Fuel laboratories need to find the shares of saturates, olefins and aromatics in petrol and similar fuels. They do it by fluorescent indicator adsorption to ASTM D1319. A chilled sample is driven by gas through a tall glass column of silica gel, and the coloured zones are measured under ultraviolet light. Today one technician packs, watches, reads and washes each column by hand. We want a two-column tester that does all of this in one place.

The gel must be packed by vibration, separately for each column. Each column needs its own gas pressure. Ultraviolet light must not shine directly at the operator. Used gel is washed out with water and acetone where the column stands, and the waste is caught.

The room is at 5 to 35 °C and up to 85% humidity, with fuel vapour and gel dust. Mains is 220 V, 50 Hz. A solid wall stands behind the tester.

The maker is a laboratory-instrument firm. It can call on machining, casting, moulding, glassworking, sheet-metal, electronics, finishing and assembly, in house or from suppliers.

| Need | Target or limit |
|---|---|
| Samples at once | 2, independent |
| Column, by the standard | bores 12, 5 and 1.60 to 1.65 mm; last section 1200 mm long |
| Column mouth | 28/12 spherical ground joint |
| Floor space, over everything | 500 mm wide, 400 mm deep |
| Height, over everything | 2100 mm |
| Mass | 35 kg |
| Readable length | at least 1000 mm, in 1 mm steps |
| Gas supply | up to 700 kPa, hose of 8 mm bore |
| Column pressure | set from 14 to 103 kPa; never above 500 kPa |
| Column exchange | from the front, without tools |
| Waste held | at least 400 mL |
| Stability, IEC 61010-1 | upright at 10° tilt, and with a push of 20% of its weight near the top |
| Yearly volume | 200 |

---

## A column 1.56 m long sets the height

The analyser is 1200 mm long. The separator, neck and charger above it bring the glass to 1560 mm from the joint's centre to the tip, and a gas cap adds 65 mm. On a 900 mm bench that would stand 2.5 m high, so the tester stands on the floor. With the joint at 1705 mm, the analyser ends at 145 mm. The price is a filling mouth above most people's eye height. A wide, non-slip step, 250 mm high, comes with the tester and leaves the joint 1705 − 250 = 1455 mm above its tread, so that nobody climbs on a stool or pours fuel overhead; it takes floor space while in use.

The load cases are:

- **Gas:** 450 kPa at the joint, which covers a regulator wound up to its full 400 kPa with its safety valve stuck shut. If the gas creeps halfway across the ground face, to 22 mm diameter, it parts the joint with 0.45 × 380 = 170 N.
- **Shaking:** 15 N on each column.
- **Pushing:** a person leaning on a tall, narrow cabinet.

## Two channels round one lamp

| Choice | Taken | Rejected, and why |
|---|---|---|
| Columns | one in an open channel at each side, 310 mm apart | side by side in the middle: a lamp to one side is shaded from the far column by the near one, so two ultraviolet tubes and ballasts |
| Packing | a crank for each column | one shared crank: the columns cannot be packed separately; an unbalanced motor: its throw changes with speed and column |
| Gas | two relieving regulators | one regulator with two taps: both columns get the same pressure |
| Frame | folded steel sheet | castings: patterns for large, thin walls at 200 a year |

The ultraviolet tube stands on the centre line, √(76² + 155²) = 173 mm from each column. A white tube stands beside it. A hinged cover wraps both from the front. The tubes lie wholly in front of the cover's rear lips, so direct light leaves only backwards, toward the columns. A switch cuts the ultraviolet tube when the cover opens.

The cabinet has three parts: a base, an upright with the bottle, vacuum pump and mains gear, and a head with gas, water, controls and vibrators.

## Holding glass that must shake and still come out

Each charger hangs by a silicone bung in a tapered acetal holder. The bung sits 11 mm deep. The column can rise 18 mm before its tip nut meets the lower holder, so a 15 mm lift frees it. It then leaves forward through gates of 13 and 7.5 mm, past glass diameters of 12 and 7 mm.

A 0.15 mm eccentric moves the holder 0.3 mm. At 2600 rpm this gives (2π × 43.3)² × 0.15 mm = 11 m/s². The motor needs 15 N × 0.15 mm = 2.3 N mm of its rated 19 N mm.

Long glass resonates, so two soft pads grip each separator. They are squeezed from 6.35 to 5.25 mm, or 17%. I estimate 1.4 mm of sway and 5 MPa in the glass, both still to be tested. A further, lightly damped resonance is expected at 54 to 56 Hz, so the board's speed limit must stay.

## Keeping 700 kPa out of the glass

The inlet has a 1 mm choke. At 800 kPa absolute, with a discharge coefficient of 0.8, it passes about 60 L/min. Each column's safety valve opens at 140 kPa, well above the 103 kPa of use, and blows off 70 L/min at 200 kPa, so one stuck regulator cannot lift the pressure further. The valve's 2.5 mm bore leaves room for that: it could pass 60 × 2.5² × 300 / 800 = 141 L/min.

The gauge sits on the same block as the valve and bears 200 kPa. With the valve stuck shut, a regulator wound up past that would overload the gauge. At each service the regulator must therefore be wound up slowly, and the valve must blow before the hand reaches 160 kPa. Between services a stuck valve goes unseen, so before release the regulators must get a range that ends at 200 kPa, or the gauges protectors. A valve that opened only at 420 kPa would call for an overpressure protector before each gauge, and for room behind the panel.

A forked clamp holds the ball cap. Its nut pushes the handles apart 27 mm behind the pivot, against the ball's 21 mm, and so carries 170 × 21 / 27 = 132 N. The nut is a positive stop, where a spring alone would yield to the gas. The jaws are hardened to survive an overtightened nut.

## Reading, washing and catching waste

An engraved rule stands beside each column, with four sliding pointers. The middle two can meet edge to edge, so a very short olefin zone can still be marked.

For washing, a supple PEEK needle of 1.2 mm enters the 1.62 mm bore. Suction draws the slurry from the top through a quarter-turn valve. For the last liquid the outlet tip comes off and a hose cuff goes on the bare glass. That is one more manual step, but gel can then pass.

The waste goes to a 500 mL bottle behind a side window. A float shuts the suction before liquid reaches the pump. Water joints sit above electrics in the head, so a gutter and a drip tray lead leaks to below the base.

## What each family is made of

| Pieces | Material | Process and what it asks |
|---|---|---|
| Base, upright, head, lamp boxes, cover | steel DC01, 0.8 to 2 mm; bolt plates 3 mm | laser, brake, weld, powder coat; inside radius equal to thickness, corners that a torch can reach |
| Rear panels, backing, rules, spacers | aluminium 5052-H32 | laser; flat |
| Chargers, separators, caps | borosilicate 3.3 | glass lathe, anneal, grind the joints |
| Clamp jaws | stainless 420 | laser, bend, harden; rounded ear roots |
| Pointers | phosphor bronze | laser and bend; long, soft legs |
| Holders, links, port disc, float cage, valve knob | acetal | machine from stock |
| Outlet tips and their nuts | PTFE | turn |
| Valve body, stub, dip tubes | stainless 316 | turn, drill |
| Vibrator frames, gas blocks | aluminium 6061-T6 | mill |
| Inlet, nipples, clamp nuts | brass C360, nickel plated | turn |
| Bungs, sleeves; clamp pads | silicone; PU | mould; the upper pad is cut from sheet |
| Drip tray | HDPE | vacuum form; drafted walls |
| Shaker rods, wrist and clamp pins | stainless 303 | turn |
| Valve plug | PEEK | turn |
| Ledge | phenolic laminate | mill |
| Eccentrics | brass C360 | turn |
| Clamp springs | stainless 304 | coil |
| Speed board | FR4 | etch, place parts |

At 200 a year, cutting and folding need no dedicated dies for the cabinet. Analysers, regulators, gauges, safety valves, motors, pumps, lamps, ballasts, power supply, switches, bottle, fasteners, step, wall straps with anchors and exhaust hose are bought.

## From the floor up

1. Weld and coat the base; fit feet and lower lamp box.
2. Weld the upright; fit vacuum pump, mains gear, backing, rules and pointers; bolt it down.
3. Build valve, gas blocks and vibrators on the bench.
4. Weld the head; fit controls and gas hoses first, then board, tray, water pump and vibrators. Leak-test it and bolt it on.
5. Fit bottle, long hoses and wiring, then lamps and cover.
6. Hang the columns; add tips, caps, clamps and hose loops; thread the wall straps through the head's rear panel and close the rear.
7. On site, push the exhaust hose onto its tail under the base before the tester is set down in its place; then anchor the straps to the wall and lead the hose to the extraction duct.

## Check against the brief

| Target | Verdict |
|---|---|
| Two independent samples | met: separate cranks, speed controls and regulators |
| Column and mouth | met: bores 12, 5 and 1.62 ± 0.01 mm, 1200 mm long, 28/12 joint |
| 500 × 400 mm | met by the tester alone: 450 mm over the clamp handles, 350 mm deep, with the lamp cover shut and without the mains cord and exhaust hose; missed while the step stands in front, so it must be put away after filling, and with the cover open, at up to about 547 mm wide and, as it swings, 494 mm deep. I must ask the buyer whether the limit also holds in use |
| 2100 mm high | met: about 1850 mm over the hose loops |
| 35 kg | met by the tester's pieces, not shown for the whole delivery: budget 24 kg; the pieces add up to nearer 27 kg, which leaves 8 kg: at most 6 kg for the step, and 2 kg for the wall straps, the exhaust hose and the tester's own wiring and hoses. That leaves nothing to spare, so the step must be chosen and everything weighed |
| 1000 mm readable | met: 1100 mm in 1 mm steps, and the pointers reach both ends |
| No direct ultraviolet light at the operator | met with the cover shut; opening it cuts the tube |
| Washing in place | to be tested: the needle reaches the analyser's end, but the slurry's flow is unproved. Acetone swells the FKM tip seals, so tip and seal must come off before that rinse, or the seals be made of FFKM |
| Mains of 220 V, 50 Hz | met: the power supply and both ballasts are 220 V types |
| Room of 5 to 35 °C, 85% humidity, with fuel vapour and gel dust | to be tested: motors and switches are not explosion-proof types, so the site must ventilate well. A 2 m PE-lined hose of 8 × 5 mm comes with the tester and leads the vacuum pump's exhaust from under the base to the site's extraction duct. The vapour at motors and switches must be measured during a spill; if it can ignite, they must be explosion-proof types, which are larger and dearer. Grommets keep spilt gel out of the rods' bushes, but the rear air slots let dust in; the electrics' ratings for dust, humidity and temperature must be checked |
| Supply of 700 kPa, 8 mm hose | to be tested: the inlet fits the hose and the regulators bear 1 MPa, but the hose joints before them must be proved |
| 14 to 103 kPa | met: the regulators span 0 to 400 kPa in seven turns, so 14 kPa takes a quarter turn; the gauges' range is 0 to 160 kPa, and 14 kPa moves the hand 14/160 × 270° = 24°. On a range of 0 to 400 kPa it would move only 14/400 × 270° = 9° |
| Never above 500 kPa | to be tested with a regulator held open: 200 kPa by calculation |
| Exchange without tools | met: the clamp opens by hand, and a 15 mm lift frees the column |
| 400 mL of waste | met: the bottle's straight part alone holds about 480 mL, below the float's shut-off |
| 10° tilt | to be tested: estimated to tip at 11° |
| Push of 20% of weight | missed when free-standing: 0.16 m to the feet's edge over 1.675 m gives about 10%. Wall straps through the slots in the head's rear panel are therefore compulsory. Two, 20 mm wide, come with each tester, with their wall anchors; the panel's hold on them must still be pull-tested |
| 200 a year | not shown: the processes suit some four testers a week, but the hours for welding, glasswork and assembly must be worked out |

The narrow footprint saves floor space, but free-standing the push stays missed: 20% needs 0.2 × 1.675 = 0.335 m to the feet's edge, or a base some 670 mm both wide and deep, which breaks the floor limit. I must ask the buyer whether wall straps may stand in for that.

The step, the wall straps with their anchors and the exhaust hose come in the box and aren't drawn in the model.

design.py (build123d, millimetres) builds the pieces and their assembly, and ends with product, the parts list, where each made piece names the folder of its shop programs. Its other words: bodies: what moves as one, the first standing still; joins: how the copies of a body hold; joints: a tree, each at 0 in the pose drawn; stops: copies that meet at the end of a range; loops: pins that close a linkage; followers: pushed along until they touch; springs: their two ends; order: each copy with the way it comes from, and how far; show: about six seconds of the product at work; beside: lies by the product; carries: the load of its use; yearly: how many are made in a year; spec: the ratings, loads, sizes and flows of such a product; drives: what moves each axis; tools: tool points with their payload; harnesses: wires and cables with their ends, holds and runs, cut to length. Part 1 of 6:

FILE: design.py
"""Two-column fluorescent indicator adsorption tester with column washing.

The operator stands at -x; "right" is the operator's right, -y.
"""
import math
from collections import namedtuple

from build123d import *


# A thread on a piece's own axis; its mate goes on at the start.
Thread = namedtuple("Thread", "male d pitch start end")
Clip = namedtuple("Clip", "groove outside gap")
COARSE = {3: 0.5, 4: 0.7, 5: 0.8}  # ISO 261
DRILL_LIP = math.radians(118 / 2)
TAP_RUN_OUT = 3  # plain hole beyond a blind thread
STUD_D, STUD_FLANGE_D, STUD_FLANGE_T = 4, 5.5, 0.8  # weld studs to ISO 13918
TAIL_D, WIDE_TAIL_D, TAIL_BORE, WIDE_BORE, TAIL_L = 4.2, 5.8, 2.5, 3.5, 12  # for hoses of 4 and 5 bore
SLEEVE_NUT_THREAD, SLEEVE_NUT_SEAT = Thread(False, 8, 1, -TAIL_L - 4, 2 - TAIL_L), 6.5  # of the push-on fittings in the gas lines

# Cabinet
SHEET, THIN, BASE_SHEET = 1.0, 0.8, 1.5  # every bend has one thickness as its inside radius
BASE_L, BASE_W, BASE_H = 350, 400, 37
FOOT_H, FOOT_X, FOOT_Y = 28, 148, 172
CHANNEL_W = 44
Z_DECK, Z_SEAM, Z_SHOULDER, Z_TOP = FOOT_H + BASE_H, 1340, 1535, 1675
UPRIGHT_H, HEAD_H, WING_H = Z_SEAM - Z_DECK, Z_TOP - Z_SEAM, Z_SHOULDER - Z_SEAM
X_FRONT, X_BACKING, X_STEP, X_REAR = -80, -15, 20, 131
HALF_W, HALF_MID = 195, 116
HALF_IN = HALF_W - SHEET
LIP, FLANGE, FOOT_FLANGE, SPOT_FLANGE, FLANGE_MITRE, CORNER_GAP = 12, 18, 22, 15, 16, 0.2
NOTCH_H, LABEL_T, LABEL_CORNER = 70, 0.3, 1.5
WINDOW_X, WINDOW_Z, WINDOW_CORNER = (4, 106), (84, 264), 1
BACKING_GAP, REAR_GAP, LINER_GAP, PLATE_CORNER, PLATE_LAP = 1.5, 1, 3, 2, 10
FUSE_X, CORD_X, MAINS_Z = 73, 104, 1225
FUSE_HOLE, CORD_HOLE, PANEL_PLAY = 12.2, 11.2, 0.3
RATING_LABEL, BOTTLE_LABEL = (90.5, 1255, 54, 32), (58, 289, 60, 30)  # x, z, width, height
LEDGE_D, LEDGE_W, LEDGE_T, LEDGE_Z = 77, 270, 10, 1344
LEDGE_SCREW_Y, LEDGE_TAP, LEDGE_CORNER = (-90, 0, 90), 14, 3
M3_CLEAR, M4_CLEAR, M5_CLEAR, M3_SINK = 3.4, 4.5, 5.5, 6.8
CLINCH = {3: (4.2, 6.3, 1.5), 4: (5.4, 7.9, 2), 5: (6.4, 8.7, 2), 6: (8.7, 11, 4)}  # hole, body, height
CLINCH_HOLE = {d: sizes[0] for d, sizes in CLINCH.items()}
BOLT_X, BOLT_Y = (8, 112), 183  # upright to base, head to upright
BOLT_PLATE, BOLT_PLATE_T = (26, 19), 3  # over the foot flange and under the deck, at each base screw
REAR_SCREW_Y, PANEL_SCREW_HOLE = 185, 4  # the holes take up the scatter of the welded frame
AIR_SLOT, AIR_SLOT_Y, AIR_SLOT_ROWS, AIR_SLOT_PITCH = (48, 3.5, 1.5), (-90, -30, 30, 90), 5, 9
STRAP_SLOT, STRAP_PITCH, STRAP_Y, STRAP_Z = (3.5, 22, 1.5), 16, 160, 1650  # 25 N at the roof tips the cabinet; the 20 mm wall straps from the box pass here
REAR_SCREW_Z = [1283 - 290 * k for k in range(5)]
HEAD_SCREW_Z = [1358 + 149 * k for k in range(3)]
RAIL_W, RAIL_GAP = 26, 3
SHELF_X, SHELF_CUT_X, SHELF_CUT_Y, SHELF_CUT_R = (3, 129), 100, 120, 10
Z_PUMP_SHELF, Z_GEAR_SHELF, Z_HEAD_SHELF = 330, 1130, 1533
VENT_ROWS_Z, HEAD_VENT_Z, HEAD_SHELF_X = (360, 1260), 1595, 26
BAY_Y = -78
GROMMET_HOLE, HOSE_GROMMET_HOLE = 20, 11
WASTE_WAY, MAINS_WAY, LOW_VOLT_WAY = (22, 0), (22, -80), (22, 110)  # x, y of the ways through the head's floor

# Lamps and their cover
BOX_H = 70
BOX_FLANGE, BOX_SCREW_X, BOX_SCREW_Y, BOX_FRONT_SCREW_X = 32, (-56, -24), 104, -68
BOX_SCREWS = [*((x, s * BOX_SCREW_Y) for x in BOX_SCREW_X for s in (-1, 1)), (BOX_FRONT_SCREW_X, 0)]
BOX_MID_Z = (Z_DECK + BOX_H / 2, Z_SEAM - BOX_H / 2)
LAMP_L, LAMP_D, G13_PITCH, G13_PIN = 1199.4, 32, 12.7, 2.4  # IEC 60081 40 W tube with G13 caps
LAMP_Y = {"Ultraviolet tube": 0, "White tube": 72}  # both columns see the whole ultraviolet tube, from the same distance
LAMP_OUT, LAMP_Z = 22, (Z_DECK + Z_SEAM) / 2
SOCKET_GAP, SOCKET_T, SOCKET_W = LAMP_L + 1, 12, 26
COVER_D, COVER_GAP, COVER_LIP, COVER_Z = 43, 1, 20, (73, 1342)
HINGE_Z, HINGE_LEAF, HINGE_KNUCKLE, HINGE_REACH, HINGE_PITCH = (102, 1303), 1.2, 5, 13, 24
HINGE_X, HINGE_Y = X_FRONT - COVER_GAP / 2, HALF_MID + HINGE_KNUCKLE / 2
CATCH_Y, CATCH_Z, INTERLOCK_Z = -102, (104, 1316), 1286
SOCKET_HOLE, CATCH_HOLE, INTERLOCK_HOLE = (SOCKET_W + 0.2, SOCKET_T + 0.2), (8.2, 24.2), (10.2, 14.2)  # these snap in
COVER_END_FLANGE = 10

# Columns, to ASTM D1319; heights run from the centre of the ball joint
COLUMN_X, COLUMN_Y, Z_BALL = -26, 155, 1705
BALL_R, SOCKET_R = 28.575 / 2, 17  # spherical ground joint 28/12
CHARGER_R, CHARGER_BORE, NECK_R, NECK_BORE, SEPARATOR_BORE = 8, 12, 6, 2, 5
CHARGER_END, NECK_START, NECK_END, SEPARATOR_END = 120, 132, 170, 360
ANALYSER_L, ANALYSER_D, ANALYSER_BORE = 1200, 7, 1.62
Z_TIP = Z_BALL - SEPARATOR_END - ANALYSER_L
SEPARATOR_TAPER, SEPARATOR_FLARE = 20, 6
SOCKET_RIM, BALL_BACK, CAP_H, CAP_BLEND, CAP_TAPER = -1.5, 2.5, 65, 2, (28, 46)
CAP_OLIVE = [(3, CAP_TAPER[1]), (3, 56), (3.4, 59), (2.9, CAP_H)]
CAP_MOUTH, CAP_BORE = -12.4, 3.4
BUNG_TOP, BUNG_BOTTOM, BUNG_H, BUNG_PROUD, BUNG_FILLET = 25, 19, 28, 17, 1.5
BUNG_SEAT = BUNG_TOP - (BUNG_TOP - BUNG_BOTTOM) * BUNG_PROUD / BUNG_H
GLASS_GRIP = 0.1  # silicone on glass, each side
HOLDER_W, HOLDER_BACK, HOLDER_H = 27, 20, 20
HOLDER_GATE, HOLDER_SOCKET = 13, 8
Z_BUNG = Z_BALL - NECK_START
Z_HOLDER = Z_BUNG - BUNG_PROUD
Z_GUIDE, GUIDE_H, GUIDE_SCREW = 188, 12, 8  # lower holder; a column lifts 18 with its tip on
GUIDE_W, GUIDE_NOSE, GUIDE_BORE, GUIDE_GATE, GUIDE_TAP, GUIDE_CORNER = 24, 9, 10, 7.5, 8, 5
GUIDE_BACK, GUIDE_SCREWS = X_BACKING - COLUMN_X, [(s * GUIDE_SCREW, -GUIDE_H / 2) for s in (-1, 1)]
SLEEVE_L, SLEEVE_RIM_D, SLEEVE_RIM_H = 10, 14, 2
BUFFER_W, BUFFER_T, BUFFER_L = 10, 4, 1100  # foam between the shaken glass and the backing
Z_DAMPER, DAMPER_H, DAMPER_GAP = 1380, 16, 22.5  # behind the wing
DAMPER_PAD_W, DAMPER_PAD_T = 12.7, 6.35  # squeezed 17%; a pair shears with 5 to 10 N/mm, at a loss factor of 0.7
TIP_THREAD, TIP_NUT_THREAD = Thread(True, 14, 1, 9, 2), Thread(False, 14, 1, 2.5, 8.5)
TIP_D, TIP_GRIP, TIP_BORE, TIP_NUT_D, TIP_NUT_TOP = 16, 8, 1.6, 18, 13
TIP_GLAND_D, TIP_SOCKET_D, FRIT_D, FRIT_T = 10, 7.2, 5, 2
TIP_SEAL_Z, TIP_SEAL_H, GLAND_RING_H = 2, 5, 3.5  # finger-tight, the seal holds 27 N on wet glass; 450 kPa pushes with 17 N
GLAND_RING_Z = TIP_SEAL_Z + TIP_SEAL_H
TIP_NUT_FLOOR = GLAND_RING_Z + GLAND_RING_H
JAW_W, JAW_MOUTH, PAD_T = 38, 23, 1
JAW_L, SOCKET_PAD_T = 70, 5.5  # 450 kPa parts the joint with 170 N, which is 1 MPa on the dished pad
JAW_T, JAW_BEND = 2, 3  # hardened, they yield at 1150 MPa; the gas bends them to 230, and 0.3 N m on the nut to 640
JAW_LOW, JAW_HIGH = -15, 3.4  # inner faces of the jaws
JAW_PIVOT, JAW_STUD, EAR_SPAN = 21, 48, 38
PIVOT_Z = (JAW_LOW + JAW_HIGH) / 2
JAW_TIP, JAW_HANDLE_W, JAW_CORNER, EAR_D, EAR_HOLE, EAR_PLAY = 11, 20, 4, 9, 4.2, 0.3
EAR_ROOT, STUD_HOLE, STUD_SLOT, STUD_SLOT_OFF = 1.5, 4.2, (4.4, 6.4, 2.1), 0.7
CLAMP_NUT_H, CLAMP_NUT_D = 4, 16
LOCK_SLEEVE_D, LOCK_TURNS, STUD_NUT_H = 7, 8, 2
CLAMP_NUT_Z = JAW_LOW + STUD_NUT_H + LOCK_TURNS * COARSE[STUD_D]
CLAMP_NUT_THREAD = Thread(False, STUD_D, COARSE[STUD_D], JAW_HIGH - CLAMP_NUT_Z, 0)
CLAMP_PIN_D, CLAMP_PIN_HEAD_D, CLAMP_PIN_HEAD, CLAMP_STUD_L = 4, 6, 5, 25
WRIST_CLIP, CLAMP_CLIP = Clip(2.3, 6, 1.94), Clip(3.2, 7, 2.7)  # DIN 6799
CLIP_T, CLIP_GROOVE_W, CLIP_PLAY, CLIP_LAND = 0.6, 0.7, 0.2, 1.4
LOOP_D, LOOP_BORE = 8, 5.75
RIGHT_LOOP = [(-19, -147, 1815), (-9, -110, 1843), (-19, -72, 1808), (-35, -65, 1745)]
LEFT_LOOP = [(-12, 153, 1798), (20, 140, 1822), (44, 108, 1820), (24, 76, 1786), (-14, 66, 1750), (-34, 65, 1720)]

# Rules
RULE_Y, RULE_Z, RULE_L, RULE_W, RULE_T, SPACER_W, SCALE_L = 176, 762, 1144, 20, 3, 10, 1100
RULE_SCREWS = [282 * k for k in range(-2, 3)]
TICK_LENGTH, TICK_MARGIN = {10: 6, 5: 4.5, 1: 3}, 0.5  # by pitch
TICK_W, TICK_DEPTH, BACKING_SCREW_Z = 0.2, 0.3, 95
POINTER_Z, POINTER_H, POINTER_T, POINTER_W = (1150, 950, 700, 400), 11, 0.3, 23
POINTER_LEG, POINTER_LEG_Z, POINTER_LEAN = 9, (4, 9), 15  # each leg is sprung 0.35, and presses with 2 N
POINTER_SEAT_W, POINTER_RISE = 9.5, 4  # the legs start from raised shoulders, which makes them long and soft
POINTER_TAB_W, POINTER_TAB_H, POINTER_FINGER = 8, 6, [(0, 0), (16, 0), (16, 0.8), (12, 2.5), (0, 2.5)]  # the finger ends beside the glass
NEEDLE_X, NEEDLE_Y, NEEDLE_Z, NEEDLE_L, NEEDLE_CLIP_Z = -21, 130, 70, 1565, (300, 900, 1500)
NEEDLE_D, NEEDLE_BORE, HUB_D, HUB_Z, HUB_BORE = 1.2, 0.8, 7, (-6, 8), 1.3

# Vibrators; x as in the cabinet, z from the rod's axis
Z_ROD, ROD_D, ROD_SHANK, ROD_WAY_D = 1545, 12, 8, 14
THROW, TOP_RPM = 0.15, 2600  # the board limits the speed; up to it the damped column, capped or open, sways 1.4 at most, with 5 MPa in the glass
LINK_L, WRIST_X = 30, 55
LINK_ANGLE = math.degrees(math.asin(THROW / LINK_L))
CRANK_X = WRIST_X + LINK_L * math.cos(math.radians(LINK_ANGLE))
FRAME_X, FRAME_POCKET, FRAME_W, FRAME_Z, FRAME_ROOF = (27, 109), (47, 101), 36, (-12, 18), 5
FRAME_MOUNTS = [(x, y) for x in (37, 105) for y in (-12, 12)]
MOTOR_HOLES, MOTOR_SHAFT, MOUNT_H = 25, 3.175, 8
HOLDER_SCREW_X, HOLDER_SCREW_L, HOLDER_SCREW_HOLE = -10, 16, 3.1
BUSH_D, MOTOR_BOSS, MOUNT_TAP = 12, 13, 7.5
RUNNING = 0.04  # play of a shaft in its bore
ROD_COLLAR = (COLUMN_X + HOLDER_BACK, X_STEP - 4.5)
ROD_GROMMET_BORE = 7  # grips the shank and flexes with it, so that spilt gel stays out of the bush
ROD_ENDS = (ROD_COLLAR[0] - HOLDER_SOCKET + 0.5, WRIST_X + 4)
FORK_W, FORK_ROOT = 3.2, WRIST_X - 5
WRIST_D, WRIST_PLAY, WRIST_HEAD_D, WRIST_HEAD, WRIST_WAY_D, DOWEL_GRIP = 3, 0.01, 5, 1.5, 6, 0.02
BEARING_BORE, BEARING_D, BEARING_W = 8, 16, 5  # 688
LINK_W, LINK_T, LINK_EYE_D, LINK_BOSS_D = 7, 3, 22, 21
LINK_SEAT, LINK_HOLE, LINK_LIP_D, LINK_LIP_T = BEARING_D - 0.08, WRIST_D + 0.03, 14.5, 0.8
ECCENTRIC_D, ECCENTRIC_Z, ECCENTRIC_SCREW_Z = 14, (4, 11.5), 7.5

# Control panel
REGULATOR_Y, REGULATOR_Z, GAUGE_Z, GAUGE_D = 65, 1466, 1540, 50
VALVE_Z, WATER_Y, WATER_Z = 1600, 32, 1595
SWITCH_Z, SPEED_Y = 1410, 98
SWITCH_Y = dict(zip(("power", "light", "ultraviolet", "water", "suction", "right vibrator", "left vibrator"), range(-72, 73, 24)))
SWITCH_HOLE = (13, 28)
GAUGE_HOLE, REGULATOR_HOLE, SPEED_HOLE = GAUGE_D + 0.4, 32.4, 7.3
INLET_X, OUTLET_X = 48, -40
TEE_H, TEE_W, TEE_PORT_Z, BARB_COLLAR = 24, 20, 17, 5
BARB_L = BARB_COLLAR + SLEEVE_NUT_SEAT + TAIL_L
GAUGE_DEPTH, DIAL_Z, STIRRUP_L, STIRRUP_W, STIRRUP_HOLE = 26, -9, 58, 20, 10.5
GAUGE_THREAD, GAUGE_NOSE, STIRRUP_Z = Thread(True, 10, 1, -38.5, -GAUGE_DEPTH), -40.5, -28
ELBOW_W, ELBOW_Z = 10, 8  # the needle's connector

# Regulator, z out of the panel's face
KNOB_D, KNOB_Z, KNOB_FILLET, KNOB_TRAVEL = 27, (3, 32.5), 2.5, 7
WEB_Z, BODY_D, BODY_END, OUTLET_R = (-4, -12), 40, -80, 14
FLUTE_D, FLUTE_DEPTH, KNOB_FLUTES, KNOB_FLUTE_L = 6, 0.8, 12, 20
FLUTE_R = (KNOB_D + FLUTE_D) / 2 - FLUTE_DEPTH
PANEL_THREAD, PANEL_NUT_THREAD, PANEL_NUT_D = Thread(True, 32, 1, 5, 0.5), Thread(False, 32, 1, 0, 5), 37
SCREW_THREAD, WEB_THREAD = Thread(True, 8, 1, WEB_Z[1], KNOB_Z[0]), Thread(False, 8, 1, *WEB_Z)

# Gas and water fittings
INLET_THREAD, INLET_FLATS, INLET_BORE, INLET_NOSE, INLET_H = Thread(True, 10, 1, -7, -1.5), 12, 4.5, -9, 39
INLET_OLIVE = [(3.5, 21), (5.25, 24), (5.25, 27), (4, 30), (4, 31.5), (4.5, 32), (3.4, INLET_H)]
CHOKE_D, CHOKE_Z = 1, -5  # passes 60 L/min at most; one safety valve blows off 70 at 200 kPa
BULKHEAD_THREAD, BULKHEAD_FLATS, COLLAR_H = Thread(True, 8, 1, -10, -1.5), 11, 3
BULKHEAD_HOLE = BULKHEAD_THREAD.d + PANEL_PLAY
DRAIN_THREAD, DRAIN_HEAD_H, DRAIN_BORE = Thread(True, 8, 1, -11, -1.5), 2, 3
SPOUT_HOLE, SPOUT_COLLAR_D, SPOUT_ROOT = 6, 9, -2.5
BLOCK_THREAD, BLOCK_T, BLOCK_FLOOR, BLOCK_BORE = Thread(False, 10, 1, 0, -8), 16, 12, 4.2
BARB_TAP = 6
PORT_WASHER, PORT_WASHER_SET = (8, 5, 5), 0.5  # squeezed 10 to 30% over one turn, so a gauge block can be stopped upright
BARB_THREAD = Thread(True, 8, 1, BARB_COLLAR + SLEEVE_NUT_SEAT, BARB_COLLAR + 1.5)

# Waste valve, z out of the panel's face
VALVE_D, VALVE_H, VALVE_PORT, VALVE_KNOB_Z, VALVE_FLUTES = 18, 14.5, 7, (15, 31), 8
VALVE_THREAD, VALVE_BORE, VALVE_FLOOR, VALVE_WAY = Thread(True, 12, 1, -9, -2.4), 8, -0.5, 2.8
VALVE_SQUARE, VALVE_SQUARE_H, VALVE_SQUARE_CORNER = 12.5, 0.9, 2  # keys the body in the panel; 2 N m on the knob bears there with 50 MPa
VALVE_WASHER = (13, 20.5, 1)  # DIN 6797 for M12
VALVE_SEAL, VALVE_SEAL_D, VALVE_KEEP, VALVE_KEEP_D = 11.5, 5.5, 3, 5.5  # grooves of the O-ring and the keeper screw
KEEPER_L, DOG_D, DOG_L, VALVE_TURN = 6, 2, 1.5, 90
STEM_D, STEM_END, STEM_FLAT, STEM_FLAT_Z, KNOB_SCREW_Z = 6, 26, 2.5, 17, 21
STOP_PIN_D, STOP_PIN_L, STOP_R, STOP_DEPTH, STOP_SLOT_W, STOP_SLOT_H = 3, 8, 6.5, 4.5, 3.5, 3.5  # 2 N m on the knob: 34 MPa in the slot's end
STUB_D, STUB_Y = 5.5, (5, 18)
VALVE_TAIL_THREAD = Thread(True, 8, 1, -15, -10.5)  # for a sleeve nut: the hose goes on after a socket has tightened the valve's own nut
VALVE_TIP = VALVE_TAIL_THREAD.start - TAIL_L

# Wash system
BOTTLE_X, BOTTLE_Y, BOTTLE_D, BOTTLE_H = 62, -147, 86, 168
Z_BOTTLE = Z_DECK + SHEET
Z_MOUTH = Z_BOTTLE + BOTTLE_H
PORT_R, PORT_Z, PORT_FLAT, PORT_FLAT_Z, PORT_TAP, PORT_BARB_L = 9, 9.5, 15.5, 5, 5, 12  # side ports keep the capped bottle low
PORT_THREAD, SPIGOT_THREAD = Thread(False, 6, 0.75, 0, 6.5), Thread(True, 6, 0.75, 5.5, 1.5)  # under the disc
PORT_HOLE, PORT_HOLE_L, PORT_BORE, DIP_D, DIP_BORE, DIP_L, DIP_STEP_Z = 5.2, 11, 3, 7, 5, 38, -3
CAGE_D, CAGE_L, CAGE_BORE = 11.5, 75, 9  # overflow stop under the vacuum port
CAGE_SEAT_Z, CAGE_WINDOW_D, CAGE_WINDOW_Z = -4, 4, -7
FLOAT_D, FLOAT_L = 8, 60  # draws 13 in water and 17 in acetone, and so shuts with the level 36 or more below the windows
FLOAT_PIN_D, FLOAT_PIN_L, FLOAT_PIN_Z = 2, 12, -71.5
FLOAT_Z, CAGE_PIN_HOLE = FLOAT_PIN_Z + FLOAT_L + (FLOAT_PIN_D - FLOAT_D) / 2, FLOAT_PIN_D - 0.03
DISC_D, DISC_RIM_H, DISC_BOSS_D, DISC_H = 40.5, 3, 33, 14  # rim
GASKET_D, GASKET_BORE, GASKET_T, GASKET_SET = 40, 30, 3, 2.5  # thickness free and squeezed
PORT_ANGLES = {"vacuum": 25, "waste": 90, "drain": 155}
PORTS = {name: (PORT_R * math.cos(math.radians(a)), PORT_R * math.sin(math.radians(a))) for name, a in PORT_ANGLES.items()}
VACUUM_PUMP, WATER_PUMP = (85, 30), (85, 0)  # x, y
PUMP_TAIL_PITCH, PUMP_TAIL_L, PUMP_TAIL_Z, VACUUM_TAIL_Y, WATER_TAIL_X = 20, 13, 56, -54, -31  # the tips of their tails
BOTTLE_WAY, EXHAUST_WAY = (66.5, BOTTLE_Y), (VACUUM_PUMP[0] + PUMP_TAIL_PITCH / 2, -52)  # through the pump shelf
FILTER_D, FILTER_L, FILTER_RIM, COUPLING_GAP, COUPLING_L, COUPLING_BORE = 30, 32, 4, 2, 24, 4.15
CHECK_D, CHECK_L, CHECK_HOSE_D = 12, 40, 6.5  # the cup's head over the needle's tip is 14 kPa at most, and the check valve opens at 35
VACUUM_FEET = [(x, y) for x in (-24, 24) for y in (-30, 30)]
WATER_FEET = [(x, y) for x in (-28, 28) for y in (-22, 22)]
TRAY_SIZE, TRAY_H, TRAY_T, TRAY_DRAFT, TRAY_CORNER, TRAY_FILLET = (88, 104), 26, 1, 4, 10, 3
TRAY_X, TRAY_DRAIN, TRAY_INLET = -2, (0, 35), (26, 16)  # from the pump's middle; it has 5 to sway all round
TRAY_SEAL_T, TRAY_SEAL_SET, BOSS_SEAL, DRAIN_SEAL = 2, 1.6, (8, 4), (12, 8)  # thickness free and squeezed; outside and bore
PUMP_STANDOFF_H, PUMP_FOOT_T = 10, 7
BOSS_D, BOSS_H = 11, PUMP_STANDOFF_H - SHEET - TRAY_SEAL_SET  # the tray's floor rises round each standoff
SUMP_D, SUMP_H, SUMP_WAY_D, DIMPLE_DRAFT, DIMPLE_FILLET = 18, 4, 28, 30, 1.5  # and sinks round the drain, whose mouth lies below it
GUTTER_L, GUTTER_W, GUTTER_H, GUTTER_SOLE, GUTTER_FALL, GUTTER_Z = 42, 96, 14, 20, 5, 1568
GUTTER_X, GUTTER_DRAIN, LEAK_WAY = X_FRONT + 2 * SHEET + GUTTER_L / 2, (10, 0), (30, 40)
Z_TRAY = Z_SEAM + SHEET
Z_WATER_PUMP = Z_SEAM + PUMP_STANDOFF_H + MOUNT_H
PLUG_X, PLUG_Z, PLUG_D, PLUG_L = 9, 89, 8, 11
CUFF_D, CUFF_L, REDUCER_L = 10, 30, 27  # the lower suction hose ends in a cuff that takes the bare analyser

# Hoses, and what holds hoses and looms
HOSE_D, HOSE_BORE, HOSE_GRIP, INTAKE_BORE = 6, 4, 8, 5
EAR_CLAMP_BORE, EAR_CLAMP_BAND, EAR_CLAMP_T, EAR_CLAMP_BACK = TAIL_D + HOSE_D - HOSE_BORE, 5, 0.5, 5.5  # on the shank behind a tail's cone
HOSE_CLIP_H, HOSE_CLIP_W, CLIP_MARGIN = 7, 10, 50
STOWED_Y, SUCTION_HOSE_Z, INTAKE_HOSE_Z = -122, (1050, 1500), (650, 1000)  # these two are plugged on for washing only
NEEDLE_HOSE_X, NEEDLE_HOSE_Z = (-26, -73), 1560  # its clips on the left cheek
DRAIN_HOSE_Y, DRAIN_HOSE_Z = (-106, -156, -90), 205  # clips in the bottle's bay
BAR_Z, BAR_H, BAR_SUPPLY_Y, BAR_TONGUE, BAR_CORNER = 1560, 16, 92, 60, 3
TIE_SLOT, TIE_SLOT_R, TIE_SLOT_PITCH = (2, 5), 0.8, 8
POST_T, POST_W, POST_H, POST_TIE_Z, POST_WAIST, POST_OFF = 2, 14, 78, (35, 70), 5, 13
TIE_H, TIE_TOP, TIE_PITCH = 4.5, 1160, 135
TIE_ROWS = {"waste": (0, 6), "leak": (LEAK_WAY[1], 8), "lamps": (125, 8), "pump": (95, 6)}  # y and count, behind the backing
TIES = {**{f"{row} {k + 1}": (y, TIE_TOP - k * TIE_PITCH, 0) for row, (y, count) in TIE_ROWS.items() for k in range(count)},  # y, z, turn
        "waste": (0, 1235, 0), "leak": (LEAK_WAY[1], 1220, 0), "low volt": (95, 1255, 0), "mains": (-80, 1275, 0),
        "upper lamps": (68, 1282, 90), "lower lamps": (60, 120, 90), "bottle": (-60, 425, 90)}
EXHAUST_TIE_Z, SHELF_TIE_X, SHELF_TIE_Y, SHELF_POST_Y, FLOOR_TIE_X, FLOOR_TIE_Y, CHEEK_TIE_Z = 205, 114, (-85, 0, 85), 118, -45, (-40, 40), 1400
CORD_TIE_Y, CORD_TIE_Z = (-135, 5, 145), 1208

# Electrics
SUPPLY, SUPPLY_HOLES = (84, -18), 55
BALLAST_X, BALLAST_Y, BALLAST_HOLES = (60, 106), 114, 140
DIN_X, DIN_Y, DIN_L, DIN_HOLES, TERMINAL_W = 84, -138, 80, 66, 5.2
TERMINAL_ENTRIES, TERMINAL_H = (-23, -12, 12, 23), 36
TERMINALS = {"pe1": 3, "pe2": 4, "pe3": 3, "n": 4, "l": 4, "white": 2, "uv": 2}  # from the right, with the wires of the loom that each takes
EARTH_TERMINALS = sum(name.startswith("pe") for name in TERMINALS)
TERMINAL_Y = [DIN_Y + (k - (len(TERMINALS) - 1) / 2) * TERMINAL_W for k in range(len(TERMINALS))]
EARTH_STUD, HEAD_STUD, BOX_STUD, STUD_WAY_D = (22, -150), (10, -130), (sum(BOX_SCREW_X) / 2, -92), 10
WASHER_T, EARTH_NUT_H, LUG_T, EARTH_STUD_L = 0.8, 3.2, 0.8, 15
LUG_Z = SHEET + WASHER_T + EARTH_NUT_H
BOX_BOND, COVER_BOND_Z, BOND_STUD_L = (-45, 85), 1180, 12  # weld studs of the cover's earth lead
BOND_LUG_Z = STUD_FLANGE_T + EARTH_NUT_H
BOARD, BOARD_SIZE, BOARD_HOLES, STANDOFF_H = (82, 115), (70, 100), (62, 92), 8
BOARD_T, BOARD_HOLE = 1.6, 3.2


# ---------------------------------------------------------------- sketches that many pieces use

def at_x(x):
    """Sketch plane with coordinates y, z; it faces +x."""
    return Plane.YZ.offset(x)


def at_y(y):
    """Sketch plane with coordinates x, z; it faces -y."""
    return Plane.XZ.offset(-y)


def at_z(z):
    """Sketch plane with coordinates x, y; it faces +z."""
    return Plane.XY.offset(z)


def outline(plane, points):
    area = sum(a[0] * b[1] - a[1] * b[0] for a, b in zip(points, points[1:] + points[:1]))
    with BuildSketch(plane) as sketch:
        Polygon(*(points if area > 0 else points[::-1]), align=None)
    return sketch.sketch


def turned(points):
    """Half section of a round piece from (radius, z); (r, z, rm, zm) is an arc through rm, zm."""
    with BuildSketch(Plane.XZ) as sketch:
        with BuildLine():
            for a, b in zip(points, points[1:] + points[:1]):
                ThreePointArc(a[:2], b[2:], b[:2]) if len(b) == 4 else Line(a[:2], b)
        make_face()
    return sketch.sketch


def folded(plane, points, t, least_radius=0.8):
    """Section of bent sheet. The points follow one face; the metal lies to their left."""
    path = [Vector(*p) for p in points]
    ways = [(b - a).normalized() for a, b in zip(path, path[1:])]
    lefts = [Vector(-w.Y, w.X) for w in ways]
    mitres = [lefts[0], *((a + b) / (1 + a.dot(b)) for a, b in zip(lefts, lefts[1:])), lefts[-1]]
    other = [p + m * t for p, m in zip(path, mitres)]
    radius = max(t, least_radius)
    with BuildSketch(plane) as sketch:
        Polygon(*[(p.X, p.Y) for p in path + other[::-1]], align=None)
        for k in range(1, len(path) - 1):
            outer, inner = (path[k], other[k]) if ways[k - 1].cross(ways[k]).Z > 0 else (other[k], path[k])
            for corner, r in ((inner, radius), (outer, radius + t)):
                fillet(sketch.vertices().sort_by_distance(corner)[0], r)
    return sketch.sketch


def circles(plane, centres, d):
    with BuildSketch(plane) as sketch:
        with Locations(*centres):
            Circle(d / 2)
    return sketch.sketch


def windows(plane, centres, w, h, r=0):
    with BuildSketch(plane) as sketch:
        with Locations(*centres):
            RectangleRounded(w, h, r) if r else Rectangle(w, h)
    return sketch.sketch


def span(plane, u, v, r=0):
    """A rectangle between two values of each coordinate."""
    return windows(plane, [(sum(u) / 2, sum(v) / 2)], abs(u[1] - u[0]), abs(v[1] - v[0]), r)


def hexagon(plane, flats):
    with BuildSketch(plane) as sketch:
        RegularPolygon(flats / 2, 6, major_radius=False)
    return sketch.sketch


def ring_of(radius, count, start=0):
    return [(radius * math.cos(a), radius * math.sin(a)) for a in (math.radians(start + 360 * k / count) for k in range(count))]


def pair(centre, pitch):
    """Two places, pitch apart along the second coordinate."""
    return [(centre[0], centre[1] + s * pitch / 2) for s in (-1, 1)]


def barb(root, tip, d):
    """Outline of a hose tail from its root to its tip: a shank of d, with one cone."""
    crest = tip - math.copysign(5, tip - root)
    return [(d / 2, root), (d / 2, crest), (d / 2 + 0.4, crest), (d / 2 - 0.1, tip)]


def band(d, z0, z1, first=0, last=0):
    """Outline of one diameter, with a chamfer at either end; those of a bore are negative."""
    r, way = d / 2, math.copysign(1, z1 - z0)
    return [(r - first, z0)] * bool(first) + [(r, z0 + way * abs(first)), (r, z1 - way * abs(last))] + [(r - last, z1)] * bool(last)


def threaded(thread, shoulder):
    """Outline of a thread: its lead-in, its length at the major diameter, and the relief before its shoulder."""
    depth = 0.7 * thread.pitch if thread.male else -0.2
    return band(thread.d, thread.start, thread.end, depth) + band(thread.d - 2 * depth, thread.end, shoulder)


def hexagon_collar(flats, z0, z1):
    """Outline that breaks the corners of hexagon bar at 30 degrees."""
    face, beyond = 0.48 * flats, 0.6 * flats
    rise = math.copysign((beyond - face) * math.tan(math.radians(30)), z1 - z0)
    return [(face, z0), (beyond, z0 + rise), (beyond, z1 - rise), (face, z1)]


def drill_point(d):
    """Height of the cone that a twist drill leaves."""
    return d / 2 / math.tan(DRILL_LIP)


def stepped_bore(wide, narrow, start, step, end):
    """Outline of a hole that is drilled wide as far as the step, and narrow from there on."""
    return band(wide, start, step) + band(narrow, step + math.copysign(drill_point(wide - narrow), end - start), end)


def tap_drill(d):
    return d - COARSE[d]


def on_ball(radius, z=None, r=None):
    """The point of a sphere's lower half at a radius, or of the sphere at a height."""
    return (math.sqrt(radius ** 2 - z ** 2), z) if r is None else (r, -math.sqrt(radius ** 2 - r ** 2))


CENTRE = [(0, 0)]
CUT = Mode.SUBTRACT
BOLTS = [(x, s * BOLT_Y) for s in (-1, 1) for x in BOLT_X]
BOARD_SCREWS = [(sx * BOARD_HOLES[0] / 2, sy * BOARD_HOLES[1] / 2) for sx in (-1, 1) for sy in (-1, 1)]
GEAR_SCREWS = [p for x in BALLAST_X for p in pair((x, BALLAST_Y), BALLAST_HOLES)] + pair((DIN_X, DIN_Y), DIN_HOLES)
RAIL_NUT_Z = [BACKING_SCREW_Z] + [RULE_Z + z for z in RULE_SCREWS]


def shifted(points, by):
    return [(u + by[0], v + by[1]) for u, v in points]


# ---------------------------------------------------------------- base and upright

def welded_tray(length, width, h, t):
    """Four walls folded down from z = 0, and welded at the corners."""
    x, y = length / 2, width / 2
    with BuildPart() as tray:
        extrude(folded(at_y(0), [(x, -h), (x, 0), (-x, 0), (-x, -h)], t), y - 2 * t, both=True)
        extrude(folded(at_x(0), [(y, -h), (y, 0), (-y, 0), (-y, -h)], t), x - 2 * t, both=True)
        extrude(windows(at_z(-h), pair((0, 0), width - t), length, t), h - 2 * t)
        extrude(windows(at_z(-h), [(s * (x - t / 2), 0) for s in (-1, 1)], t, width - 2 * (t + CORNER_GAP)), h - 2 * t)
    return tray.part


def make_base():
    """z = 0 is its top."""
    t = BASE_SHEET
    with BuildPart() as base:
        add(welded_tray(BASE_L, BASE_W, BASE_H, t))
        extrude(circles(at_z(0), BOLTS, M5_CLEAR), -t, mode=CUT)
        extrude(circles(at_z(0), BOX_SCREWS, M4_CLEAR), -t, mode=CUT)
        extrude(circles(at_z(0), [EXHAUST_WAY, LEAK_WAY], BULKHEAD_HOLE), -t, mode=CUT)
    return base.part


def bolt_plate(hole):
    with BuildPart() as plate:
        extrude(windows(at_z(0), CENTRE, *BOLT_PLATE, PLATE_CORNER), BOLT_PLATE_T)
        extrude(circles(at_z(0), CENTRE, hole), BOLT_PLATE_T, mode=CUT)
    return plate.part


def make_foot_plate():
    """Welded on a side's foot flange; it takes the screw's pull right up to the wall"""
    return bolt_plate(M5_CLEAR)


def make_nut_plate():
    """Welded under the deck, with a clinch nut in it"""
    return bolt_plate(CLINCH_HOLE[5])


def make_base_channel():
    """Stiffener that carries two feet"""
    t, x, h = BASE_SHEET, CHANNEL_W / 2, BASE_H - BASE_SHEET
    with BuildPart() as channel:
        extrude(folded(at_y(0), [(-x, h), (-x, 0), (x, 0), (x, h)], t), BASE_W / 2 - 2 * t, both=True)
        extrude(circles(at_z(0), pair((0, 0), 2 * FOOT_Y), CLINCH_HOLE[6]), t, mode=CUT)
    return channel.part


def side_panel():
    """y = 0 is the outer face, z = 0 the foot."""
    t, h = SHEET, UPRIGHT_H
    with BuildPart() as side:
        extrude(folded(at_z(2 * t), [(X_FRONT, LIP), (X_FRONT, 0), (X_REAR, 0), (X_REAR, FLANGE)], t), h - 4 * t)
        extrude(folded(at_x(X_FRONT + 2 * t), [(FOOT_FLANGE, h), (0, h), (0, 0), (FOOT_FLANGE, 0)], t), X_REAR - X_FRONT - 4 * t)
        extrude(span(at_y(0), (X_FRONT, X_BACKING), (0, NOTCH_H)), -FOOT_FLANGE, mode=CUT)
        mitre = [(X_FRONT, FOOT_FLANGE - FLANGE_MITRE), (X_FRONT + FLANGE_MITRE, FOOT_FLANGE), (X_FRONT, FOOT_FLANGE)]
        extrude(outline(at_z(h), mitre), -t, mode=CUT)  # clears the open lamp cover
        bolts = [(x, HALF_W - BOLT_Y) for x in BOLT_X]
        extrude(circles(at_z(0), bolts, M5_CLEAR), t, mode=CUT)
        extrude(circles(at_z(h), bolts, CLINCH_HOLE[4]), -t, mode=CUT)
        extrude(circles(at_x(X_REAR), [(HALF_W - REAR_SCREW_Y, z - Z_DECK) for z in REAR_SCREW_Z], CLINCH_HOLE[3]), -t, mode=CUT)
    return side.part


def make_right_side():
    with BuildPart() as side:
        add(side_panel())
        extrude(span(at_y(0), WINDOW_X, [z - Z_DECK for z in WINDOW_Z], WINDOW_CORNER), -SHEET, mode=CUT)
        extrude(circles(at_y(0), [(FUSE_X, MAINS_Z - Z_DECK)], FUSE_HOLE), -SHEET, mode=CUT)
        extrude(circles(at_y(0), [(CORD_X, MAINS_Z - Z_DECK)], CORD_HOLE), -SHEET, mode=CUT)
    return side.part


def make_left_side():
    """Plain"""
    with BuildPart() as side:
        mirror(side_panel(), Plane.XZ)
    return side.part


def rail():
    """Angle that carries the backing; x = 0 is its front, y = 0 lies on the side panel"""
    with BuildPart() as angle:
        extrude(folded(at_z(RAIL_GAP), [(0, RAIL_W), (0, 0), (SPOT_FLANGE, 0)], SHEET), UPRIGHT_H - 2 * RAIL_GAP)
        extrude(circles(at_x(0), [(HALF_IN - RULE_Y, z - Z_DECK) for z in RAIL_NUT_Z], CLINCH_HOLE[3]), SHEET, mode=CUT)
    return angle.part


def make_right_rail():
    with BuildPart() as angle:
        add(rail())
    return angle.part


def make_left_rail():
    with BuildPart() as angle:
        mirror(rail(), Plane.XZ)
    return angle.part


def shelf():
    """Tray that ties the two sides together; z = 0 is its top"""
    t, (x0, x1), drop = SHEET, SHELF_X, -SPOT_FLANGE
    with BuildPart() as tray:
        extrude(folded(at_y(0), [(x1, drop), (x1, 0), (x0, 0), (x0, drop)], t), HALF_IN - 2 * t, both=True)
        extrude(folded(at_x(x0 + 2 * t), [(HALF_IN, drop), (HALF_IN, 0), (-HALF_IN, 0), (-HALF_IN, drop)], t), x1 - x0 - 4 * t)
    return tray.part


def make_pump_shelf():
    with BuildPart() as tray:
        add(shelf())
        extrude(circles(at_z(0), [BOTTLE_WAY], GROMMET_HOLE), -SHEET, mode=CUT)
        extrude(circles(at_z(0), [EXHAUST_WAY], HOSE_GROMMET_HOLE), -SHEET, mode=CUT)
        extrude(circles(at_z(0), shifted(VACUUM_FEET, VACUUM_PUMP), M3_CLEAR), -SHEET, mode=CUT)
    return tray.part


def make_gear_shelf():
    with BuildPart() as tray:
        add(shelf())
        extrude(circles(at_z(0), GEAR_SCREWS, CLINCH_HOLE[3]), -SHEET, mode=CUT)
        extrude(circles(at_z(0), pair(SUPPLY, SUPPLY_HOLES), M3_CLEAR), -SHEET, mode=CUT)
        extrude(circles(at_z(0), [EARTH_STUD], STUD_D), -SHEET, mode=CUT)
    return tray.part


def make_bay_liner():
    """Floor and back wall of the bottle's bay."""
    h, (x0, x1) = Z_PUMP_SHELF - 2 * SHEET - Z_DECK, SHELF_X
    with BuildPart() as liner:
        extrude(folded(at_x(X_BACKING + LINER_GAP), [(FOOT_FLANGE - HALF_W, 0), (BAY_Y, 0), (BAY_Y, h), (BAY_Y + SPOT_FLANGE, h)], SHEET), x1 - X_BACKING - 2 * LINER_GAP)
        extrude(span(at_y(BAY_Y), (X_BACKING, x0 + LINER_GAP), (h - SPOT_FLANGE - SHEET, h + SHEET)), FLANGE, both=True, mode=CUT)  # clears the shelf's lip
    return liner.part


def make_backing():
    """Black ground behind the columns; it goes in flat between the sides' lips. x = 0 is its front"""
    guides = [(s * COLUMN_Y + e * GUIDE_SCREW, Z_GUIDE - GUIDE_H / 2 - Z_DECK) for s in (-1, 1) for e in (-1, 1)]
    y = HALF_W - LIP - BACKING_GAP
    with BuildPart() as backing:
        extrude(span(at_x(0), (-y, y), (BACKING_GAP, UPRIGHT_H - BACKING_GAP), PLATE_CORNER), SHEET)
        extrude(circles(at_x(0), [(s * RULE_Y, z - Z_DECK) for s in (-1, 1) for z in RAIL_NUT_Z], PANEL_SCREW_HOLE), SHEET, mode=CUT)
        extrude(circles(at_x(0), guides, M3_CLEAR), SHEET, mode=CUT)
        extrude(circles(at_x(0), [(0, z - Z_DECK) for z in BOX_MID_Z], GROMMET_HOLE), SHEET, mode=CUT)
    return backing.part


def rear_sheet(height, screws, vents):
    """Screwed-on back with air slots"""
    with BuildPart() as panel:
        extrude(span(at_x(0), (-HALF_IN, HALF_IN), (REAR_GAP, height - REAR_GAP), PLATE_CORNER), SHEET)
        extrude(circles(at_x(0), [(s * REAR_SCREW_Y, z) for s in (-1, 1) for z in screws], PANEL_SCREW_HOLE), SHEET, mode=CUT)
        extrude(windows(at_x(0), [(y, z + AIR_SLOT_PITCH * k) for z in vents for k in range(AIR_SLOT_ROWS) for y in AIR_SLOT_Y], *AIR_SLOT), SHEET, mode=CUT)
    return panel.part


def make_rear_panel():
    with BuildPart() as panel:
        add(rear_sheet(UPRIGHT_H, [z - Z_DECK for z in REAR_SCREW_Z], [z - Z_DECK for z in VENT_ROWS_Z]))
    return panel.part


def make_head_rear_panel():
    straps = [(s * STRAP_Y + e * STRAP_PITCH / 2, STRAP_Z - Z_SEAM) for s in (-1, 1) for e in (-1, 1)]
    with BuildPart() as panel:
        add(rear_sheet(HEAD_H, [z - Z_SEAM for z in HEAD_SCREW_Z], [HEAD_VENT_Z - Z_SEAM]))
        extrude(windows(at_x(0), straps, *STRAP_SLOT), SHEET, mode=CUT)
    return panel.part


def make_rating_label():
    with BuildPart() as label:
        extrude(windows(at_y(0), CENTRE, *RATING_LABEL[2:], LABEL_CORNER), LABEL_T)
    return label.part


def make_bottle_label():
    with BuildPart() as label:
        extrude(windows(at_y(0), CENTRE, *BOTTLE_LABEL[2:], LABEL_CORNER), LABEL_T)
    return label.part


# ---------------------------------------------------------------- lamp boxes, cover and ledge

def lamp_box(catch_z):
    """Folded back from its front, which takes the hinge's pull, and open toward the backing; z = 0 is its mitred foot."""
    t, y, h, inner = BASE_SHEET, HALF_MID, BOX_H, HALF_MID - BOX_FLANGE
    socket_z = (UPRIGHT_H - SOCKET_GAP - SOCKET_T) / 2
    x0, x1, y0, relief = X_FRONT + 2 * t, X_FRONT + BOX_FLANGE, y - 2 * t, 2.5 * t
    mitre = [(x0, y0), (x0 + t / 2, y0), (x1 + t / 2, inner), (x1, inner - t / 2), (x0, y0 - t / 2)]
    with BuildPart() as box:
        extrude(folded(at_z(relief), [(X_BACKING, y), (X_FRONT, y), (X_FRONT, -y), (X_BACKING, -y)], t), h - 2 * relief)
        extrude(folded(at_y(0), [(X_BACKING, h), (X_FRONT, h), (X_FRONT, 0), (x1, 0)], t), y0, both=True)
        extrude(span(at_z(h), (x0, X_BACKING), (t + CORNER_GAP - y, y - t - CORNER_GAP)), -t)
        extrude(folded(at_x(x0), [(inner, 0), (y, 0), (y, h)], t), X_BACKING - x0)
        extrude(outline(at_z(0), mitre), t, both=True, mode=CUT)
        split(bisect_by=Plane.XZ, keep=Keep.BOTTOM)
        mirror(about=Plane.XZ)
        extrude(circles(at_z(0), BOX_SCREWS, CLINCH_HOLE[4]), t, mode=CUT)
        extrude(windows(at_x(X_FRONT), [(across, socket_z) for across in LAMP_Y.values()], *SOCKET_HOLE), t, mode=CUT)
        extrude(windows(at_x(X_FRONT), [(CATCH_Y, catch_z)], *CATCH_HOLE), t, mode=CUT)
        extrude(circles(at_y(y), pair((HINGE_X + HINGE_REACH, HINGE_Z[0] - Z_DECK), HINGE_PITCH), CLINCH_HOLE[3]), t, mode=CUT)
    return box.part


def make_lower_lamp_box():
    with BuildPart() as box:
        add(lamp_box(CATCH_Z[0] - Z_DECK))
    return box.part


def make_upper_lamp_box():
    """Hangs under the head, and carries the cover's switch and an earth stud"""
    with BuildPart() as box:
        mirror(lamp_box(Z_SEAM - CATCH_Z[1]), Plane.XY)
        extrude(circles(at_z(0), [BOX_STUD], STUD_D), -BASE_SHEET, mode=CUT)
        extrude(windows(at_x(X_FRONT), [(CATCH_Y, INTERLOCK_Z - Z_SEAM)], *INTERLOCK_HOLE), BASE_SHEET, mode=CUT)
    return box.part


def make_lamp_cover():
    """x = 0 is the back of its lips."""
    y, lip, h = HALF_MID, HALF_MID - COVER_LIP, COVER_Z[1] - COVER_Z[0]
    screws = [p for z in HINGE_Z for p in pair((COVER_GAP / 2 - HINGE_REACH, z - COVER_Z[0]), HINGE_PITCH)]
    with BuildPart() as cover:
        extrude(folded(at_z(0), [(0, lip), (0, y), (-COVER_D, y), (-COVER_D, -y), (0, -y), (0, -lip)], THIN), h)
        extrude(circles(at_y(y), screws, M3_CLEAR), THIN, mode=CUT)
    return cover.part


def make_cover_end():
    """Spot welded into each end of the cover"""
    y = HALF_MID - THIN
    with BuildPart() as end:
        extrude(folded(at_x(0), [(-y, COVER_END_FLANGE), (-y, 0), (y, 0), (y, COVER_END_FLANGE)], THIN), COVER_D / 2 - 2 * THIN, both=True)
    return end.part


def ledge_plan():
    with BuildSketch() as plan:
        Rectangle(LEDGE_D, LEDGE_W, align=(Align.MAX, Align.CENTER))
        fillet(plan.vertices().group_by(Axis.X)[0], LEDGE_CORNER)
    return plan.sketch


def make_ledge():
    screws = [(y, LEDGE_T / 2) for y in LEDGE_SCREW_Y]
    with BuildPart() as ledge:
        extrude(ledge_plan(), LEDGE_T)
        extrude(circles(at_x(0), screws, 4), -LEDGE_TAP, mode=CUT)  # M4
        extrude(circles(at_x(0), screws, tap_drill(4)), -LEDGE_TAP - TAP_RUN_OUT, mode=CUT)
    return ledge.part


# ---------------------------------------------------------------- head; z = 0 is the seam

def head_side():
    with BuildPart() as side:
        extrude(folded(at_z(0), [(X_FRONT, LIP), (X_FRONT, 0), (X_REAR, 0), (X_REAR, FLANGE)], SHEET), HEAD_H)
        extrude(span(at_y(0), (X_FRONT, X_STEP), (WING_H, HEAD_H)), -FLANGE, mode=CUT)
        extrude(circles(at_x(X_REAR), [(HALF_W - REAR_SCREW_Y, z - Z_SEAM) for z in HEAD_SCREW_Z], CLINCH_HOLE[3]), -SHEET, mode=CUT)
    return side.part


def make_right_head_side():
    with BuildPart() as side:
        add(head_side())
    return side.part


def make_left_head_side():
    with BuildPart() as side:
        mirror(head_side(), Plane.XZ)
    return side.part

def make_control_panel():
    """The head's front with its two cheeks."""
    t, y, face = SHEET, HALF_MID, at_x(X_FRONT)
    both_sides = lambda across, z: [(s * across, z - Z_SEAM) for s in (-1, 1)]
    with BuildPart() as panel:
        extrude(folded(at_z(0), [(X_STEP + t, y), (X_FRONT, y), (X_FRONT, -y), (X_STEP + t, -y)], t), HEAD_H)
        extrude(span(at_y(0), (X_BACKING + t, X_STEP + t), (0, WING_H - t)), y, both=True, mode=CUT)
        extrude(circles(face, both_sides(REGULATOR_Y, GAUGE_Z), GAUGE_HOLE), t, mode=CUT)
        extrude(circles(face, both_sides(REGULATOR_Y, REGULATOR_Z), REGULATOR_HOLE), t, mode=CUT)
        extrude(circles(face, both_sides(WATER_Y, WATER_Z), BULKHEAD_HOLE), t, mode=CUT)
        extrude(circles(face, both_sides(SPEED_Y, SWITCH_Z), SPEED_HOLE), t, mode=CUT)
        extrude(windows(face, [(0, VALVE_Z - Z_SEAM)], VALVE_SQUARE + PANEL_PLAY, VALVE_SQUARE + PANEL_PLAY, VALVE_SQUARE_CORNER), t, mode=CUT)
        extrude(windows(face, [(across, SWITCH_Z - Z_SEAM) for across in SWITCH_Y.values()], *SWITCH_HOLE), t, mode=CUT)
        extrude(circles(face, [(across, LEDGE_Z + LEDGE_T / 2 - Z_SEAM) for across in LEDGE_SCREW_Y], M4_CLEAR), t, mode=CUT)
    return panel.part


def stepped_wall():
    """Behind a column; y = 0 is the column's plane."""
    with BuildPart() as wall:
        extrude(folded(at_y(0), [(X_STEP, HEAD_H), (X_STEP, WING_H), (X_BACKING, WING_H), (X_BACKING, 0)], SHEET), (HALF_IN - HALF_MID) / 2, both=True)
    return wall.part


def make_shoulder():
    with BuildPart() as shoulder:
        add(stepped_wall())
        extrude(circles(at_x(X_STEP), [(0, Z_ROD - Z_SEAM)], ROD_WAY_D), SHEET, mode=CUT)  # drilled after bending
    return shoulder.part


def head_plate(step):
    """T-shaped floor or roof with its rear flange; z = 0 is its outer face."""
    t, y = SHEET, HALF_MID - SHEET
    with BuildPart() as plate:
        extrude(span(at_z(0), (X_FRONT + t, step + PLATE_LAP), (-y, y), t), t)
        extrude(span(at_z(0), (step + t, X_REAR - 2 * t), (-HALF_IN, HALF_IN)), t)
        extrude(folded(at_y(0), [(X_REAR - PLATE_LAP, 0), (X_REAR, 0), (X_REAR, LIP)], t), HALF_W - FLANGE - t / 2, both=True)
    return plate.part


def make_head_floor():
    with BuildPart() as floor:
        add(head_plate(X_BACKING))
        extrude(circles(at_z(0), BOLTS + BOX_SCREWS, M4_CLEAR), SHEET, mode=CUT)
        extrude(circles(at_z(0), [MAINS_WAY, LOW_VOLT_WAY], GROMMET_HOLE), SHEET, mode=CUT)
        extrude(circles(at_z(0), [WASTE_WAY], HOSE_GROMMET_HOLE), SHEET, mode=CUT)
        extrude(circles(at_z(0), shifted(WATER_FEET, WATER_PUMP), CLINCH_HOLE[3]), SHEET, mode=CUT)
        extrude(circles(at_z(0), shifted([TRAY_DRAIN], WATER_PUMP), SUMP_WAY_D), SHEET, mode=CUT)
        extrude(circles(at_z(0), shifted(BOARD_SCREWS, BOARD), CLINCH_HOLE[3]), SHEET, mode=CUT)
        extrude(circles(at_z(0), [HEAD_STUD], STUD_D), SHEET, mode=CUT)
        extrude(circles(at_z(0), [BOX_STUD], STUD_WAY_D), SHEET, mode=CUT)
    return floor.part


def make_head_roof():
    with BuildPart() as roof:
        mirror(head_plate(X_STEP), Plane.XY)
        extrude(circles(at_z(0), [(INLET_X, 0)], INLET_THREAD.d + PANEL_PLAY), -SHEET, mode=CUT)
        extrude(circles(at_z(0), pair((OUTLET_X, 0), 2 * REGULATOR_Y), BULKHEAD_HOLE), -SHEET, mode=CUT)
    return roof.part


def make_head_shelf():
    """Bridge to which both vibrators are bolted, cut back in the middle for the hoses; z = 0 is its top"""
    t, x0, x1, drop = BASE_SHEET, HEAD_SHELF_X, SHELF_X[1], -LIP
    with BuildPart() as bridge:
        extrude(folded(at_x(x0), [(HALF_IN, drop), (HALF_IN, 0), (-HALF_IN, 0), (-HALF_IN, drop)], t), x1 - x0 - 2 * t)
        extrude(folded(at_y(0), [(x1, drop), (x1, 0), (x0, 0)], t), HALF_IN - 2 * t, both=True)
        extrude(span(at_z(0), (0, SHELF_CUT_X), (-SHELF_CUT_Y, SHELF_CUT_Y), SHELF_CUT_R), -t, mode=CUT)
        extrude(circles(at_z(0), [p for s in (-1, 1) for p in shifted(FRAME_MOUNTS, (0, s * COLUMN_Y))], M3_CLEAR), -t, mode=CUT)
    return bridge.part


def gutter_section():
    half = [(GUTTER_SOLE / 2, 0), (GUTTER_W / 2, GUTTER_FALL), (GUTTER_W / 2, GUTTER_H)]
    return [(-y, z) for y, z in half[::-1]] + half
